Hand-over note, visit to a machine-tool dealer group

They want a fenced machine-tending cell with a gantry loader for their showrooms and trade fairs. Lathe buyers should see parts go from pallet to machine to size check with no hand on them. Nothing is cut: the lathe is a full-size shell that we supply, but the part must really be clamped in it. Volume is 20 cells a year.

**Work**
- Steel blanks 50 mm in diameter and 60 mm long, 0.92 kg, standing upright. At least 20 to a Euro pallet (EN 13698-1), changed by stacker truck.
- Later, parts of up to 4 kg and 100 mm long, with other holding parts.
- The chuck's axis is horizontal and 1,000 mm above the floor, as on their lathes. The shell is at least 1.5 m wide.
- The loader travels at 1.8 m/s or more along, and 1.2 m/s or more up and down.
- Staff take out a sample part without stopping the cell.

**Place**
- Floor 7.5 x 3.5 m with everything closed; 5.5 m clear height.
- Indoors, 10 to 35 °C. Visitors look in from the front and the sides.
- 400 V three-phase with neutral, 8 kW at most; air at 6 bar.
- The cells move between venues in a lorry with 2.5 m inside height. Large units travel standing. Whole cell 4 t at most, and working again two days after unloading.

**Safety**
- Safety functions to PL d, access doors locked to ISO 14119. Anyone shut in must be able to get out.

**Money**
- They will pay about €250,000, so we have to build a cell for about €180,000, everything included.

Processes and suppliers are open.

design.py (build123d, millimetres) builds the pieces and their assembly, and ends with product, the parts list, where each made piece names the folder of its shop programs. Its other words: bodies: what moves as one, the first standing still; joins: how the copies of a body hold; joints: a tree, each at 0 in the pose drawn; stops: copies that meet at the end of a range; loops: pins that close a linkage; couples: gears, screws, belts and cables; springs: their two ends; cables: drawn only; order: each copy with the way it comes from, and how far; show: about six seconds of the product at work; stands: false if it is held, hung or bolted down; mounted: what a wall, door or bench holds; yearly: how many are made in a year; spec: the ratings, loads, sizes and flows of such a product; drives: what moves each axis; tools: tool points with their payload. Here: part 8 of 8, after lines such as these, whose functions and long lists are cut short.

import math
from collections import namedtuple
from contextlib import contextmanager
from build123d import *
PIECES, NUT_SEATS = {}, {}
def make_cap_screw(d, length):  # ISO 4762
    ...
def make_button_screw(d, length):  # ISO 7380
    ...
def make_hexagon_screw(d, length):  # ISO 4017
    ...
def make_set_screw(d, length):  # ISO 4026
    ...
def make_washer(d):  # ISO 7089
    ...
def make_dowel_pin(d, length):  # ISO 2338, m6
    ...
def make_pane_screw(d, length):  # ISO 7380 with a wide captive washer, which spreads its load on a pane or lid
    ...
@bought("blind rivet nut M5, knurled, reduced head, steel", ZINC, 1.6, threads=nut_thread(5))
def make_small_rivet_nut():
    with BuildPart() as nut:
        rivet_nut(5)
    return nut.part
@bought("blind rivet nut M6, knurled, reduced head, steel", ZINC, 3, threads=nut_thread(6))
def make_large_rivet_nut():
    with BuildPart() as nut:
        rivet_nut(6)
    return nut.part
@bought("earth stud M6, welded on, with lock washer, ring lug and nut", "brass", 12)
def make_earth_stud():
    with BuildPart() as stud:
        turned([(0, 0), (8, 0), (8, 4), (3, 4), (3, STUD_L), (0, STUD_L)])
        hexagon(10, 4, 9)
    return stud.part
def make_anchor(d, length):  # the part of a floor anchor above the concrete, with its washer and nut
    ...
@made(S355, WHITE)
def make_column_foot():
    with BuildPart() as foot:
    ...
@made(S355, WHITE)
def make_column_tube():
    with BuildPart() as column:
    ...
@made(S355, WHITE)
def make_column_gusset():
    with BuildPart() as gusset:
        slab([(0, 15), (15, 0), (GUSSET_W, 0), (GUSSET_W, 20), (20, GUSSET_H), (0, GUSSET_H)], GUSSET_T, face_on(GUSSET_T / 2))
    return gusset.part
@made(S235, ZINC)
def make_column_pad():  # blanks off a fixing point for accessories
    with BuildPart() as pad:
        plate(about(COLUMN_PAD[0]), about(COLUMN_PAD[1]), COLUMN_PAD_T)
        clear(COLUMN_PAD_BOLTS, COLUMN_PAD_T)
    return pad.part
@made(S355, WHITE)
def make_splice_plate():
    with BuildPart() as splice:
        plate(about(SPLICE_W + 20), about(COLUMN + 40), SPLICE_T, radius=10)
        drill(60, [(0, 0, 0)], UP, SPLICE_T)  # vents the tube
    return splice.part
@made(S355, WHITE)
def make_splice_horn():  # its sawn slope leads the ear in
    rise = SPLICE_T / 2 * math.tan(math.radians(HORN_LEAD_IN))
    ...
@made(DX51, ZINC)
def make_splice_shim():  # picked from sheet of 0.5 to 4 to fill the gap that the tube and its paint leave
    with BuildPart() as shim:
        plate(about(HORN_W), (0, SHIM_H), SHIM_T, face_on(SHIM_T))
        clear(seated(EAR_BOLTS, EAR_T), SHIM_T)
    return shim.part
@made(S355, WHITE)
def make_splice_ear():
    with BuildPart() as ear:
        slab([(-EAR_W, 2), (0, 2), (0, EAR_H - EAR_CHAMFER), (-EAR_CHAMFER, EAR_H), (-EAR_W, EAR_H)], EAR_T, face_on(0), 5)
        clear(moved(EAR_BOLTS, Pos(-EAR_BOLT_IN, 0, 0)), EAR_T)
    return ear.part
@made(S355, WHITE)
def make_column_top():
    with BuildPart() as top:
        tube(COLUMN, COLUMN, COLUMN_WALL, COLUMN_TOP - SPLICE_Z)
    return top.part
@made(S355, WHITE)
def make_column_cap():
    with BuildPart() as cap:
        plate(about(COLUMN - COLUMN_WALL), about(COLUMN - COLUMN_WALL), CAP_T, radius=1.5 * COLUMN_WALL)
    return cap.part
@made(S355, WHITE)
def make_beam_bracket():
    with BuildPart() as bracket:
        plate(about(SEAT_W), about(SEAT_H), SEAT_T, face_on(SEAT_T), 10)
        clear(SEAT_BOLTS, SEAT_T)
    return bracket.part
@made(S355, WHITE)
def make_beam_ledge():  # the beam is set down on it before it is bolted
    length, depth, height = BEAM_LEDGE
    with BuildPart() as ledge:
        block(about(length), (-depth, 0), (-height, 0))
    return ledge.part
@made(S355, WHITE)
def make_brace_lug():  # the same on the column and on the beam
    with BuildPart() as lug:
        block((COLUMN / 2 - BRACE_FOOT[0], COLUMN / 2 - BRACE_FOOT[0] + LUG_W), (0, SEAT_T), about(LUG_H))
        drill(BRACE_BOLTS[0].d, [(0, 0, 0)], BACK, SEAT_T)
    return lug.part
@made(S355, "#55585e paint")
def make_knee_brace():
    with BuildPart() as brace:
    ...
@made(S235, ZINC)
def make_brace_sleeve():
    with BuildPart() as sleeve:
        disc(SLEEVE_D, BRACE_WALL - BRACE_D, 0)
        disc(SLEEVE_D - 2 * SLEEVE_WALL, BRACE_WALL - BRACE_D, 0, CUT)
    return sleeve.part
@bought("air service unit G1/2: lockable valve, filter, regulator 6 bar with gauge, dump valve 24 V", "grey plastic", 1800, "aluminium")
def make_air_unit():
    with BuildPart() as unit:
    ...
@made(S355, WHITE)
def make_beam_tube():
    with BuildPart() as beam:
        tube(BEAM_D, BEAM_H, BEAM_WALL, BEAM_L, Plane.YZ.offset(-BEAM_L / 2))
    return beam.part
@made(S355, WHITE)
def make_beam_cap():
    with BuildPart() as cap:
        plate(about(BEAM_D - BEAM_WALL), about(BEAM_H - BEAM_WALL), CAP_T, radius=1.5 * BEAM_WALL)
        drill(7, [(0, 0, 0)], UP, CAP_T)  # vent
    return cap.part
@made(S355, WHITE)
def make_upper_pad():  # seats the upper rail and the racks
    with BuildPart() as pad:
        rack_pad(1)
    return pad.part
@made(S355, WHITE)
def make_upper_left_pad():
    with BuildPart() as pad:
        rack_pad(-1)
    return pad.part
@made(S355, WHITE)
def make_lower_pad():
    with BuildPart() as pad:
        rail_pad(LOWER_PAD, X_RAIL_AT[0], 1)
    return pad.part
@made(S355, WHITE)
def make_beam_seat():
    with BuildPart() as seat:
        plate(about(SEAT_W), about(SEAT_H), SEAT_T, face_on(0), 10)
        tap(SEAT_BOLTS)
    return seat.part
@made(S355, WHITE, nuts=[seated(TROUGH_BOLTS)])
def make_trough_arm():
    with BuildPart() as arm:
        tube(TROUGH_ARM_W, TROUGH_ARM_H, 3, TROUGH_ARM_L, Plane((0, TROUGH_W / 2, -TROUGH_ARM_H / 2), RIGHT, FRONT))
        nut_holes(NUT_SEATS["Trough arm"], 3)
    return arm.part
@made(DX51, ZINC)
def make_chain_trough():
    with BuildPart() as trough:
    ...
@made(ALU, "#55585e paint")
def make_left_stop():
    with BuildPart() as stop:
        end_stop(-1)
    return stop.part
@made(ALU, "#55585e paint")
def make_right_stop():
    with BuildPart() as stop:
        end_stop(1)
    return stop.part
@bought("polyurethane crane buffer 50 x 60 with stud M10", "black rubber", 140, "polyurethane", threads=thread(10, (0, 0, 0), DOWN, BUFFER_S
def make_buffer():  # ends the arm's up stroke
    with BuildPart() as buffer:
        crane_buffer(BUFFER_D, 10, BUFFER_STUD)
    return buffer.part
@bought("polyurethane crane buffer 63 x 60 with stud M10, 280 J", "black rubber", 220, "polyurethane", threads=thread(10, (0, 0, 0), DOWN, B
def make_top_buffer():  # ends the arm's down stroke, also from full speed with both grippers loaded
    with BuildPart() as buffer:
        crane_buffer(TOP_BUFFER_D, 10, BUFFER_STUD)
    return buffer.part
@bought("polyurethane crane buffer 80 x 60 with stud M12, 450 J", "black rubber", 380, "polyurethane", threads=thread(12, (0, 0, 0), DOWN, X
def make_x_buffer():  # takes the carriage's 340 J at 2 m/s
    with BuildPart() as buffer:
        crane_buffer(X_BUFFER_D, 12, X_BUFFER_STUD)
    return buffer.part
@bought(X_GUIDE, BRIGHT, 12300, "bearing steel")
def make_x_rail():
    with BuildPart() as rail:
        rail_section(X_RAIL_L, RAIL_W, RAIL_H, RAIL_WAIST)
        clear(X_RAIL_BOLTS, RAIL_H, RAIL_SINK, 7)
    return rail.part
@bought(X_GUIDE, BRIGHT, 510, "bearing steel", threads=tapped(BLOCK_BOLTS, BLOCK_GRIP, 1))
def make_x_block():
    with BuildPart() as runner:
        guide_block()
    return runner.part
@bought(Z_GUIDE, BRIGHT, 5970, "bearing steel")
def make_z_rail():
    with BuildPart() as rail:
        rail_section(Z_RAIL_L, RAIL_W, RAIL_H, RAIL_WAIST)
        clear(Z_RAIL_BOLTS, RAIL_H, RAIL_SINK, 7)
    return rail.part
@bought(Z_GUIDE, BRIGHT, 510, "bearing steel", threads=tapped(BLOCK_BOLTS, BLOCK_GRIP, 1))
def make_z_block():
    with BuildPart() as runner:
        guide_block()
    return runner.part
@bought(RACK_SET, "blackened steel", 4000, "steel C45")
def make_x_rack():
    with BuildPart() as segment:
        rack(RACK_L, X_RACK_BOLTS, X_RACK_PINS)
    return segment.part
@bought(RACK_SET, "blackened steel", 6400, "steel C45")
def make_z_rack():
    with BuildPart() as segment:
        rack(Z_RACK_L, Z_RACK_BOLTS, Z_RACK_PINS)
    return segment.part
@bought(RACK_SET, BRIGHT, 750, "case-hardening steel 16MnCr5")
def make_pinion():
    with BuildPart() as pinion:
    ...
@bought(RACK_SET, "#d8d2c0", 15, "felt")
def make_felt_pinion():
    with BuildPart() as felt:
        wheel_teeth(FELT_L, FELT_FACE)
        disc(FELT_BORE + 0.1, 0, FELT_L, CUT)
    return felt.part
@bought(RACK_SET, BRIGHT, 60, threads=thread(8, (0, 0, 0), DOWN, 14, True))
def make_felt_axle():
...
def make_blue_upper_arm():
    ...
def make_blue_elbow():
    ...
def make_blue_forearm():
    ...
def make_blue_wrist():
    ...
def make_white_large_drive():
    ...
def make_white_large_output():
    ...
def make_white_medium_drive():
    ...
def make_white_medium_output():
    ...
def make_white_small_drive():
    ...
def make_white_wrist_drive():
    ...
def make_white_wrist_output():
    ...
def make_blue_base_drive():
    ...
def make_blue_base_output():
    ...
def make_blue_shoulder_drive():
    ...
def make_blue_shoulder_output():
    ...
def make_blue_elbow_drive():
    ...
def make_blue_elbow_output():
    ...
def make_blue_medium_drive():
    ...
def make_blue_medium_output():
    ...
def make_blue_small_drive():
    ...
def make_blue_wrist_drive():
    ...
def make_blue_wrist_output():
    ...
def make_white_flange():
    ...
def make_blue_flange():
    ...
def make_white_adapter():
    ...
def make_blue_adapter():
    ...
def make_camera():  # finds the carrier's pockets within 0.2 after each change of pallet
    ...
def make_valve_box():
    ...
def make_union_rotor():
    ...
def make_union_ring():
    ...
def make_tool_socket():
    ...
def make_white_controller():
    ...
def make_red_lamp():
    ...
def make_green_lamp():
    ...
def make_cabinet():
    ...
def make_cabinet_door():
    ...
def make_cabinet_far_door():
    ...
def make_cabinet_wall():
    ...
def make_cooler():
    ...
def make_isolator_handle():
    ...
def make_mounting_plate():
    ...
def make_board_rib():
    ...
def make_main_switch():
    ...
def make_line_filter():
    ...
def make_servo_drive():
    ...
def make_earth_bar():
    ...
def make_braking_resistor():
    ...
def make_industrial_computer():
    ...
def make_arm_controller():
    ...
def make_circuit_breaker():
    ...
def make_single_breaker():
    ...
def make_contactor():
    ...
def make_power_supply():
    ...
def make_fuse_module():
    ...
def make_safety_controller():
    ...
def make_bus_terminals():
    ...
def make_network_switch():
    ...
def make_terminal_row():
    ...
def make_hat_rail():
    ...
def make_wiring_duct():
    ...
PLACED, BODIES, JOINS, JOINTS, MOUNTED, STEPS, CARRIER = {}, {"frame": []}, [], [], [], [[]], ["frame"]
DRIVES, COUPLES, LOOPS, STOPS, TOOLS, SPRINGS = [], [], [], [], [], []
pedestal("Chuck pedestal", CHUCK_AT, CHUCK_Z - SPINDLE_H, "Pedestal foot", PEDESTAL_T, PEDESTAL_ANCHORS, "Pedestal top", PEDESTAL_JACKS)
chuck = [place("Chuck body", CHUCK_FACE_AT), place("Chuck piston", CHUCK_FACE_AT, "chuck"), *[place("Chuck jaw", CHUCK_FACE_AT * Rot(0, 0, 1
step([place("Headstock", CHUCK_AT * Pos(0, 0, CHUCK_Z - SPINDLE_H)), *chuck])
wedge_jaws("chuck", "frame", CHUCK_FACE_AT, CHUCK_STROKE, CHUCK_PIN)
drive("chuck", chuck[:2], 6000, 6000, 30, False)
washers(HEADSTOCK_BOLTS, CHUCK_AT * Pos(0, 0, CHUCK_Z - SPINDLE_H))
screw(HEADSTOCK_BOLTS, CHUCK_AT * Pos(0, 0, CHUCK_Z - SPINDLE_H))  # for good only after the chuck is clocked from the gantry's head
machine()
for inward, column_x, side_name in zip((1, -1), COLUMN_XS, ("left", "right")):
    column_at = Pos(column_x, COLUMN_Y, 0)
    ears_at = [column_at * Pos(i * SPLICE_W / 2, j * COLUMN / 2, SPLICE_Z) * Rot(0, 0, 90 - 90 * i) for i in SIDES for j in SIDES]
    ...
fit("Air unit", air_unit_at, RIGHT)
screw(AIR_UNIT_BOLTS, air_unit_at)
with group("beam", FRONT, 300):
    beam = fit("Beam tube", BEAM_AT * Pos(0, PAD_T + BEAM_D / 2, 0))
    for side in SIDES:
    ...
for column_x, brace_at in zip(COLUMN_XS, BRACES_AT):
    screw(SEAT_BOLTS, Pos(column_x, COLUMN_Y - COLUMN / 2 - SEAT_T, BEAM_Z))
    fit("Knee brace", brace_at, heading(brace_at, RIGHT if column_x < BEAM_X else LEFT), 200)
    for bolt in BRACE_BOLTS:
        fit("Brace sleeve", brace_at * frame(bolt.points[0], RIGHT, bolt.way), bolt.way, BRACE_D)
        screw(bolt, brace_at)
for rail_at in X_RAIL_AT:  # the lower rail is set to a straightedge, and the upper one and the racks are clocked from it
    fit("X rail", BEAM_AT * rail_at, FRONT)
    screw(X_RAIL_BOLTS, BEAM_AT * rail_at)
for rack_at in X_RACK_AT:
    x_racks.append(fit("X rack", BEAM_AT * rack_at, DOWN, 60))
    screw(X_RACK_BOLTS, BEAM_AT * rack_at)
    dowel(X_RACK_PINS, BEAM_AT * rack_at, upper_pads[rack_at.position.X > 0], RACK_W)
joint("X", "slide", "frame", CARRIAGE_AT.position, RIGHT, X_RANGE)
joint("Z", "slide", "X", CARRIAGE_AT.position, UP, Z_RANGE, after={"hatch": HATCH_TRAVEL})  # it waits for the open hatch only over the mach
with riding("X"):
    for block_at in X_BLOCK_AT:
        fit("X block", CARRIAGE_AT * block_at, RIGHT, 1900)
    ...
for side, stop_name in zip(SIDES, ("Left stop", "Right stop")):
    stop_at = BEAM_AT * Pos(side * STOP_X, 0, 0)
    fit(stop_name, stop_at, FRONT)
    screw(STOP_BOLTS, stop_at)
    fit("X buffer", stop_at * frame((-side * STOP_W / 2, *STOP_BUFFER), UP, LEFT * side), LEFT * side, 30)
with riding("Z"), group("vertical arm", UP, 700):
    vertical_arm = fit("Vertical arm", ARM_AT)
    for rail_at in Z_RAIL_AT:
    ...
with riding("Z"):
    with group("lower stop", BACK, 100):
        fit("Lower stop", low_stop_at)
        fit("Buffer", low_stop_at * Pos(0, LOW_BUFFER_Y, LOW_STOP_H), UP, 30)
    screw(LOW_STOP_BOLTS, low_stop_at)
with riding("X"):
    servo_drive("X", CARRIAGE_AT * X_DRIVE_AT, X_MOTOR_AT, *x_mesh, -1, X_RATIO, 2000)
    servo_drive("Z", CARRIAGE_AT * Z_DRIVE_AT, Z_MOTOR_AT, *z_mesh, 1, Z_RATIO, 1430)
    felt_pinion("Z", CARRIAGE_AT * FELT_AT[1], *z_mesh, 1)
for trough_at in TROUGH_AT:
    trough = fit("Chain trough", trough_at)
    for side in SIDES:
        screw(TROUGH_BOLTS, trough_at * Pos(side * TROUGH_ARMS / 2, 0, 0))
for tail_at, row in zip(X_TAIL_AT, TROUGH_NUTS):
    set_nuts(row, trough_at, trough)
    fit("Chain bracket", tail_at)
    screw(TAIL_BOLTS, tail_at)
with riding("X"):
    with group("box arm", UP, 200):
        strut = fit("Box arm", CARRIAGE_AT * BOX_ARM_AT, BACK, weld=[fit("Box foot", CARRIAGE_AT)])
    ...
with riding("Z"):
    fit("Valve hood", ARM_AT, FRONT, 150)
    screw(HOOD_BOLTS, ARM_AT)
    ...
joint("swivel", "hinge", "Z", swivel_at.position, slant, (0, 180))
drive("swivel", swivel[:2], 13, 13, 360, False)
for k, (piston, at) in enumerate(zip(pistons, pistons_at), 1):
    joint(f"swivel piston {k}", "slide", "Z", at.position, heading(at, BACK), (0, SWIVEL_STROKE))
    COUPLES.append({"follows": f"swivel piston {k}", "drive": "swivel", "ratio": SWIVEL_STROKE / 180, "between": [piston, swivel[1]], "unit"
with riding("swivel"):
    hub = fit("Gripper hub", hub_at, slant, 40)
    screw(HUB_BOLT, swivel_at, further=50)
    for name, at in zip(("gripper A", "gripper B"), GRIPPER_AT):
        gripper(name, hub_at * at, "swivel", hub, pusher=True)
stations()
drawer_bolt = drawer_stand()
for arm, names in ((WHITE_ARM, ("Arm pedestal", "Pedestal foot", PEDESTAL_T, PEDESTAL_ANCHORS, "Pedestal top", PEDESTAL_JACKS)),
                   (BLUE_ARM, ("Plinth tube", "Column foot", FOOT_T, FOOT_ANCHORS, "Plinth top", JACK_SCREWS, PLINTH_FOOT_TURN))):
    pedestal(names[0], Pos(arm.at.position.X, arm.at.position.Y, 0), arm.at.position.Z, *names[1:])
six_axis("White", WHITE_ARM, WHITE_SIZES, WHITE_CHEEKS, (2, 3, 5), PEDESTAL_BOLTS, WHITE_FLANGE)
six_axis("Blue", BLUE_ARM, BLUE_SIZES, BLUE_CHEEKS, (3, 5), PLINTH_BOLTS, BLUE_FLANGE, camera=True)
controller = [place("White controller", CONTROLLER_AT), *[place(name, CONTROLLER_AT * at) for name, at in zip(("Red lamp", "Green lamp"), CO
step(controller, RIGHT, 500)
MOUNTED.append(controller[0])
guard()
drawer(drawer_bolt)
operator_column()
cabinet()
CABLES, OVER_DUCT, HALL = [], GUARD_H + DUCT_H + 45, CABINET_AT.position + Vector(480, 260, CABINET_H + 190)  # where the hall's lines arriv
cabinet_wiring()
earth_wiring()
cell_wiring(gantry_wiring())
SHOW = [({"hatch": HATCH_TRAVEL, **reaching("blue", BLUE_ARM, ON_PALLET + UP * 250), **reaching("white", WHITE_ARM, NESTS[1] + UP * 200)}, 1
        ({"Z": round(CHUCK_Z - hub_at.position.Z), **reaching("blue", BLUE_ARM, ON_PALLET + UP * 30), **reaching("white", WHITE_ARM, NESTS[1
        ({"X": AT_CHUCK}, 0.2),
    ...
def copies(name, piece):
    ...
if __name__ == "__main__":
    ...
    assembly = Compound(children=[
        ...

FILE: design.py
        *copies("Swivel housing", make_swivel_housing()),  # Swivel housing
        *copies("Swivel pinion", make_swivel_pinion()),  # Swivel pinion
        *copies("Swivel bearing", make_swivel_bearing()),  # Swivel bearing
        *copies("Swivel piston", make_swivel_piston()),  # Swivel piston
        *copies("Gripper hub", make_gripper_hub()),  # Gripper hub
        *copies("Gripper body", make_gripper_body()),  # Gripper body
        *copies("Gripper piston", make_gripper_piston()),  # Gripper piston
        *copies("Gripper jaw", make_gripper_jaw()),  # Gripper jaw
        *copies("Pusher star", make_pusher_star()),  # Pusher star
        *copies("Pusher spring", make_pusher_spring()),  # Pusher spring
        *copies("Finger", make_finger()),  # Finger
        *copies("Handover foot", make_handover_foot()),  # Handover foot
        *copies("Handover post", make_handover_post()),  # Handover post
        *copies("Handover table", make_handover_table()),  # Handover table
        *copies("Nest plate", make_nest_plate()),  # Nest plate
        *copies("Nest", make_nest()),  # Nest
        *copies("Light barrier", make_light_barrier()),  # Light barrier
        *copies("Post foot", make_post_foot()),  # Post foot
        *copies("Gauge post", make_gauge_post()),  # Gauge post
        *copies("Gauge table", make_gauge_table()),  # Gauge table
        *copies("Gauge", make_gauge()),  # Gauge
        *copies("Gauge lamp", make_gauge_lamp()),  # Gauge lamp
        *copies("Stand leg", make_stand_leg()),  # Stand leg
        *copies("Stand side", make_stand_side()),  # Stand side
        *copies("Stand cross", make_stand_cross()),  # Stand cross
        *copies("Stand tab", make_stand_tab()),  # Stand tab
        *copies("Centring cone", make_centring_cone()),  # Centring cone
        *copies("Pallet", make_pallet()),  # Pallet
        *copies("Part carrier", make_part_carrier()),  # Part carrier
        *copies("Coach screw", make_coach_screw()),  # Coach screw
        *copies("Blank", make_blank()),  # Blank
        *copies("Drawer cheek", make_drawer_cheek()),  # Drawer cheek
        *copies("Drawer leg", make_drawer_leg()),  # Drawer leg
        *copies("Drawer tie", make_drawer_tie()),  # Drawer tie
        *copies("Lock shelf", make_lock_shelf()),  # Lock shelf
        *copies("Slide outer", make_slide_outer()),  # Slide outer
        *copies("Slide middle", make_slide_middle()),  # Slide middle
        *copies("Slide inner", make_slide_inner()),  # Slide inner
        *copies("Arm pedestal", make_arm_pedestal()),  # Arm pedestal
        *copies("Plinth tube", make_plinth_tube()),  # Plinth tube
        *copies("Plinth top", make_plinth_top()),  # Plinth top
        *copies("White base", make_white_base()),  # White base
        *copies("White turret", make_white_turret()),  # White turret
        *copies("White upper arm", make_white_upper_arm()),  # White upper arm
        *copies("White elbow", make_white_elbow()),  # White elbow
        *copies("White forearm", make_white_forearm()),  # White forearm
        *copies("White wrist", make_white_wrist()),  # White wrist
        *copies("White large drive", make_white_large_drive()),  # White large drive
        *copies("White large output", make_white_large_output()),  # White large output
        *copies("White medium drive", make_white_medium_drive()),  # White medium drive
        *copies("White medium output", make_white_medium_output()),  # White medium output
        *copies("White wrist drive", make_white_wrist_drive()),  # White wrist drive
        *copies("White wrist output", make_white_wrist_output()),  # White wrist output
        *copies("White small drive", make_white_small_drive()),  # White small drive
        *copies("White flange", make_white_flange()),  # White flange
        *copies("Valve box", make_valve_box()),  # Valve box
        *copies("Union rotor", make_union_rotor()),  # Union rotor
        *copies("Union ring", make_union_ring()),  # Union ring
        *copies("White adapter", make_white_adapter()),  # White adapter
        *copies("Blue base", make_blue_base()),  # Blue base
        *copies("Blue turret", make_blue_turret()),  # Blue turret
        *copies("Blue upper arm", make_blue_upper_arm()),  # Blue upper arm
        *copies("Blue elbow", make_blue_elbow()),  # Blue elbow
        *copies("Blue forearm", make_blue_forearm()),  # Blue forearm
        *copies("Blue wrist", make_blue_wrist()),  # Blue wrist
        *copies("Blue base drive", make_blue_base_drive()),  # Blue base drive
        *copies("Blue base output", make_blue_base_output()),  # Blue base output
        *copies("Blue shoulder drive", make_blue_shoulder_drive()),  # Blue shoulder drive
        *copies("Blue shoulder output", make_blue_shoulder_output()),  # Blue shoulder output
        *copies("Blue elbow drive", make_blue_elbow_drive()),  # Blue elbow drive
        *copies("Blue elbow output", make_blue_elbow_output()),  # Blue elbow output
        *copies("Blue medium drive", make_blue_medium_drive()),  # Blue medium drive
        *copies("Blue medium output", make_blue_medium_output()),  # Blue medium output
        *copies("Blue wrist drive", make_blue_wrist_drive()),  # Blue wrist drive
        *copies("Blue wrist output", make_blue_wrist_output()),  # Blue wrist output
        *copies("Blue small drive", make_blue_small_drive()),  # Blue small drive
        *copies("Blue flange", make_blue_flange()),  # Blue flange
        *copies("Blue adapter", make_blue_adapter()),  # Blue adapter
        *copies("Tool socket", make_tool_socket()),  # Tool socket
        *copies("Camera", make_camera()),  # Camera
        *copies("White controller", make_white_controller()),  # White controller
        *copies("Red lamp", make_red_lamp()),  # Red lamp
        *copies("Green lamp", make_green_lamp()),  # Green lamp
        *copies("Guard post", make_guard_post()),  # Guard post
        *copies("Foot gusset", make_foot_gusset()),  # Foot gusset
        *copies("Hinge pin", make_hinge_pin()),  # Hinge pin
        *copies("Door header", make_door_header()),  # Door header
        *copies("Lock keeper", make_lock_keeper()),  # Lock keeper
        *copies("Door strike", make_door_strike()),  # Door strike
        *copies("Lock tag", make_lock_tag()),  # Lock tag
        *copies("Door bumper", make_door_bumper()),  # Door bumper
        *copies("Tall post", make_tall_post()),  # Tall post
        *copies("Twin foot", make_twin_foot()),  # Twin foot
        *copies("High post", make_high_post()),  # High post
        *copies("Panel post", make_panel_post()),  # Panel post
        *copies("Bay rail", make_bay_rail()),  # Bay rail
        *copies("Bay stile", make_bay_stile()),  # Bay stile
        *copies("Bay pane", make_bay_pane()),  # Bay pane
        *copies("Rear rail", make_rear_rail()),  # Rear rail
        *copies("Rear pane", make_rear_pane()),  # Rear pane
        *copies("Narrow rail", make_narrow_rail()),  # Narrow rail
        *copies("Narrow pane", make_narrow_pane()),  # Narrow pane
        *copies("Station rail", make_station_rail()),  # Station rail
        *copies("Station stile", make_station_stile()),  # Station stile
        *copies("Station pane", make_station_pane()),  # Station pane
        *copies("Drawer panel", make_drawer_panel()),  # Drawer panel
        *copies("Low pane", make_low_pane()),  # Low pane
        *copies("Right rail", make_right_rail()),  # Right rail
        *copies("Right pane", make_right_pane()),  # Right pane
        *copies("Upper stile", make_upper_stile()),  # Upper stile
        *copies("Upper pane", make_upper_pane()),  # Upper pane
        *copies("Edge strip", make_edge_strip()),  # Edge strip
        *copies("Corner panel", make_corner_panel()),  # Corner panel
        *copies("Filler panel", make_filler_panel()),  # Filler panel
        *copies("Return panel", make_return_panel()),  # Return panel
        *copies("Door stile", make_door_stile()),  # Door stile
        *copies("Door rail", make_door_rail()),  # Door rail
        *copies("Lock rail", make_lock_rail()),  # Lock rail
        *copies("Hinge socket", make_hinge_socket()),  # Hinge socket
        *copies("Door pane", make_door_pane()),  # Door pane
        *copies("Door sheet", make_door_sheet()),  # Door sheet
        *copies("Door lock", make_door_lock()),  # Door lock
        *copies("Lock bolt", make_lock_bolt()),  # Lock bolt
        *copies("Stop button", make_stop_button()),  # Stop button
        *copies("Stop nut", make_stop_nut()),  # Stop nut
        *copies("Stop contacts", make_stop_contacts()),  # Stop contacts
        *copies("White button", make_white_button()),  # White button
        *copies("Button nut", make_button_nut()),  # Button nut
        *copies("Button contacts", make_button_contacts()),  # Button contacts
        *copies("Escape knob", make_escape_knob()),  # Escape knob
        *copies("Post cap", make_post_cap()),  # Post cap
        *copies("Duct corner", make_duct_corner()),  # Duct corner
        *copies("Side duct", make_side_duct()),  # Side duct
        *copies("Rear duct", make_rear_duct()),  # Rear duct
        *copies("Short duct", make_short_duct()),  # Short duct
        *copies("Long duct", make_long_duct()),  # Long duct
        *copies("Front duct", make_front_duct()),  # Front duct
        *copies("Drawer tray", make_drawer_tray()),  # Drawer tray
        *copies("Drawer front", make_drawer_front()),  # Drawer front
        *copies("Drawer back", make_drawer_back()),  # Drawer back
        *copies("Drawer handle", make_drawer_handle()),  # Drawer handle
        *copies("Light bar", make_light_bar()),  # Light bar
        *copies("Drawer tunnel", make_drawer_tunnel()),  # Drawer tunnel
        *copies("Operator back", make_operator_back()),  # Operator back
        *copies("Operator front", make_operator_front()),  # Operator front
        *copies("Operator cap", make_operator_cap()),  # Operator cap
        *copies("Console", make_console()),  # Console
        *copies("Touch screen", make_touch_screen()),  # Touch screen
        *copies("Touch panel", make_touch_panel()),  # Touch panel
        *copies("Panel lamp", make_panel_lamp()),  # Panel lamp
        *copies("Button plate", make_button_plate()),  # Button plate
        *copies("Green button", make_green_button()),  # Green button
        *copies("Beacon stem", make_beacon_stem()),  # Beacon stem
        *copies("Green tier", make_green_tier()),  # Green tier
        *copies("Clear tier", make_clear_tier()),  # Clear tier
        *copies("Top tier", make_top_tier()),  # Top tier
        *copies("Lamp bracket", make_lamp_bracket()),  # Lamp bracket
        *copies("Side lamp", make_side_lamp()),  # Side lamp
        *copies("Switch panel", make_switch_panel()),  # Switch panel
        *copies("Switch box", make_switch_box()),  # Switch box
        *copies("Cabinet", make_cabinet()),  # Cabinet
        *copies("Cabinet door", make_cabinet_door()),  # Cabinet door
        *copies("Cabinet far door", make_cabinet_far_door()),  # Cabinet far door
        *copies("Anchored foot", make_anchored_foot()),  # Anchored foot
        *copies("Main switch", make_main_switch()),  # Main switch
        *copies("Isolator handle", make_isolator_handle()),  # Isolator handle
        *copies("Mounting plate", make_mounting_plate()),  # Mounting plate
        *copies("Board rib", make_board_rib()),  # Board rib
        *copies("Line filter", make_line_filter()),  # Line filter
        *copies("Servo drive", make_servo_drive()),  # Servo drive
        *copies("Earth bar", make_earth_bar()),  # Earth bar
        *copies("Braking resistor", make_braking_resistor()),  # Braking resistor
        *copies("Industrial computer", make_industrial_computer()),  # Industrial computer
        *copies("Arm controller", make_arm_controller()),  # Arm controller
        *copies("Wiring duct", make_wiring_duct()),  # Wiring duct
        *copies("Hat rail", make_hat_rail()),  # Hat rail
        *copies("Circuit breaker", make_circuit_breaker()),  # Circuit breaker
        *copies("Single breaker", make_single_breaker()),  # Single breaker
        *copies("Contactor", make_contactor()),  # Contactor
        *copies("Power supply", make_power_supply()),  # Power supply
        *copies("Fuse module", make_fuse_module()),  # Fuse module
        *copies("Safety controller", make_safety_controller()),  # Safety controller
        *copies("Bus terminals", make_bus_terminals()),  # Bus terminals

        *copies("Network switch", make_network_switch()),  # Network switch
        *copies("Terminal row", make_terminal_row()),  # Terminal row
        *copies("Cabinet wall", make_cabinet_wall()),  # Cabinet wall
        *copies("Cooler", make_cooler()),  # Cooler
        *copies("Anchor M10x10", make_anchor(10, 10)),  # Anchor M10x10
        *copies("Anchor M16x20", make_anchor(16, 20)),  # Anchor M16x20
        *copies("Anchor M20x30", make_anchor(20, 30)),  # Anchor M20x30
        *copies("Button screw M4x8", make_button_screw(4, 8)),  # Button screw M4x8
        *copies("Button screw M5x8", make_button_screw(5, 8)),  # Button screw M5x8
        *copies("Button screw M5x10", make_button_screw(5, 10)),  # Button screw M5x10
        *copies("Button screw M5x12", make_button_screw(5, 12)),  # Button screw M5x12
        *copies("Button screw M5x16", make_button_screw(5, 16)),  # Button screw M5x16
        *copies("Button screw M5x25", make_button_screw(5, 25)),  # Button screw M5x25
        *copies("Button screw M6x10", make_button_screw(6, 10)),  # Button screw M6x10
        *copies("Button screw M6x12", make_button_screw(6, 12)),  # Button screw M6x12
        *copies("Button screw M6x16", make_button_screw(6, 16)),  # Button screw M6x16
        *copies("Cap screw M4x16", make_cap_screw(4, 16)),  # Cap screw M4x16
        *copies("Cap screw M5x12", make_cap_screw(5, 12)),  # Cap screw M5x12
        *copies("Cap screw M5x16", make_cap_screw(5, 16)),  # Cap screw M5x16
        *copies("Cap screw M5x20", make_cap_screw(5, 20)),  # Cap screw M5x20
        *copies("Cap screw M5x25", make_cap_screw(5, 25)),  # Cap screw M5x25
        *copies("Cap screw M5x30", make_cap_screw(5, 30)),  # Cap screw M5x30
        *copies("Cap screw M5x35", make_cap_screw(5, 35)),  # Cap screw M5x35
        *copies("Cap screw M5x45", make_cap_screw(5, 45)),  # Cap screw M5x45
        *copies("Cap screw M5x60", make_cap_screw(5, 60)),  # Cap screw M5x60
        *copies("Cap screw M6x12", make_cap_screw(6, 12)),  # Cap screw M6x12
        *copies("Cap screw M6x16", make_cap_screw(6, 16)),  # Cap screw M6x16
        *copies("Cap screw M6x20", make_cap_screw(6, 20)),  # Cap screw M6x20
        *copies("Cap screw M6x25", make_cap_screw(6, 25)),  # Cap screw M6x25
        *copies("Cap screw M6x30", make_cap_screw(6, 30)),  # Cap screw M6x30
        *copies("Cap screw M8x12", make_cap_screw(8, 12)),  # Cap screw M8x12
        *copies("Cap screw M8x20", make_cap_screw(8, 20)),  # Cap screw M8x20
        *copies("Cap screw M8x25", make_cap_screw(8, 25)),  # Cap screw M8x25
        *copies("Cap screw M8x30", make_cap_screw(8, 30)),  # Cap screw M8x30
        *copies("Cap screw M8x65", make_cap_screw(8, 65)),  # Cap screw M8x65
        *copies("Cap screw M8x80", make_cap_screw(8, 80)),  # Cap screw M8x80
        *copies("Cap screw M10x60", make_cap_screw(10, 60)),  # Cap screw M10x60
        *copies("Cap screw M12x30", make_cap_screw(12, 30)),  # Cap screw M12x30
        *copies("Cap screw M12x35", make_cap_screw(12, 35)),  # Cap screw M12x35
        *copies("Cap screw M12x40", make_cap_screw(12, 40)),  # Cap screw M12x40
        *copies("Cap screw M12x75", make_cap_screw(12, 75)),  # Cap screw M12x75
        *copies("Cap screw M16x50", make_cap_screw(16, 50)),  # Cap screw M16x50
        *copies("Dowel pin 5x12", make_dowel_pin(5, 12)),  # Dowel pin 5x12
        *copies("Dowel pin 6x12", make_dowel_pin(6, 12)),  # Dowel pin 6x12
        *copies("Dowel pin 6x16", make_dowel_pin(6, 16)),  # Dowel pin 6x16
        *copies("Dowel pin 6x20", make_dowel_pin(6, 20)),  # Dowel pin 6x20
        *copies("Hexagon screw M10x40", make_hexagon_screw(10, 40)),  # Hexagon screw M10x40
        *copies("Hexagon screw M16x35", make_hexagon_screw(16, 35)),  # Hexagon screw M16x35
        *copies("Hexagon screw M16x45", make_hexagon_screw(16, 45)),  # Hexagon screw M16x45
        *copies("Pane screw M5x12", make_pane_screw(5, 12)),  # Pane screw M5x12
        *copies("Pane screw M5x16", make_pane_screw(5, 16)),  # Pane screw M5x16
        *copies("Set screw M6x8", make_set_screw(6, 8)),  # Set screw M6x8
        *copies("Set screw M6x25", make_set_screw(6, 25)),  # Set screw M6x25
        *copies("Washer M6", make_washer(6)),  # Washer M6
        *copies("Washer M8", make_washer(8)),  # Washer M8
        *copies("Washer M12", make_washer(12)),  # Washer M12
    ])

product = {
    "name": "Machine-tending cell with gantry loader",
    "yearly": 20,
    "pieces": PIECES, "bodies": BODIES, "joins": JOINS, "joints": JOINTS, "stops": STOPS, "couples": COUPLES, "loops": LOOPS, "springs": SPRINGS, "drives": DRIVES, "tools": TOOLS, "cables": CABLES,
    "order": STEPS[0],
    "show": [{"move": move, "seconds": seconds} for move, seconds in SHOW],
    "stands": False, "mounted": MOUNTED,  # the machine's feet, the cabinet's front feet and the white controller only stand on the floor
    "spec": {"grams": 3000000, "volts": 400, "watts": 8000},
}
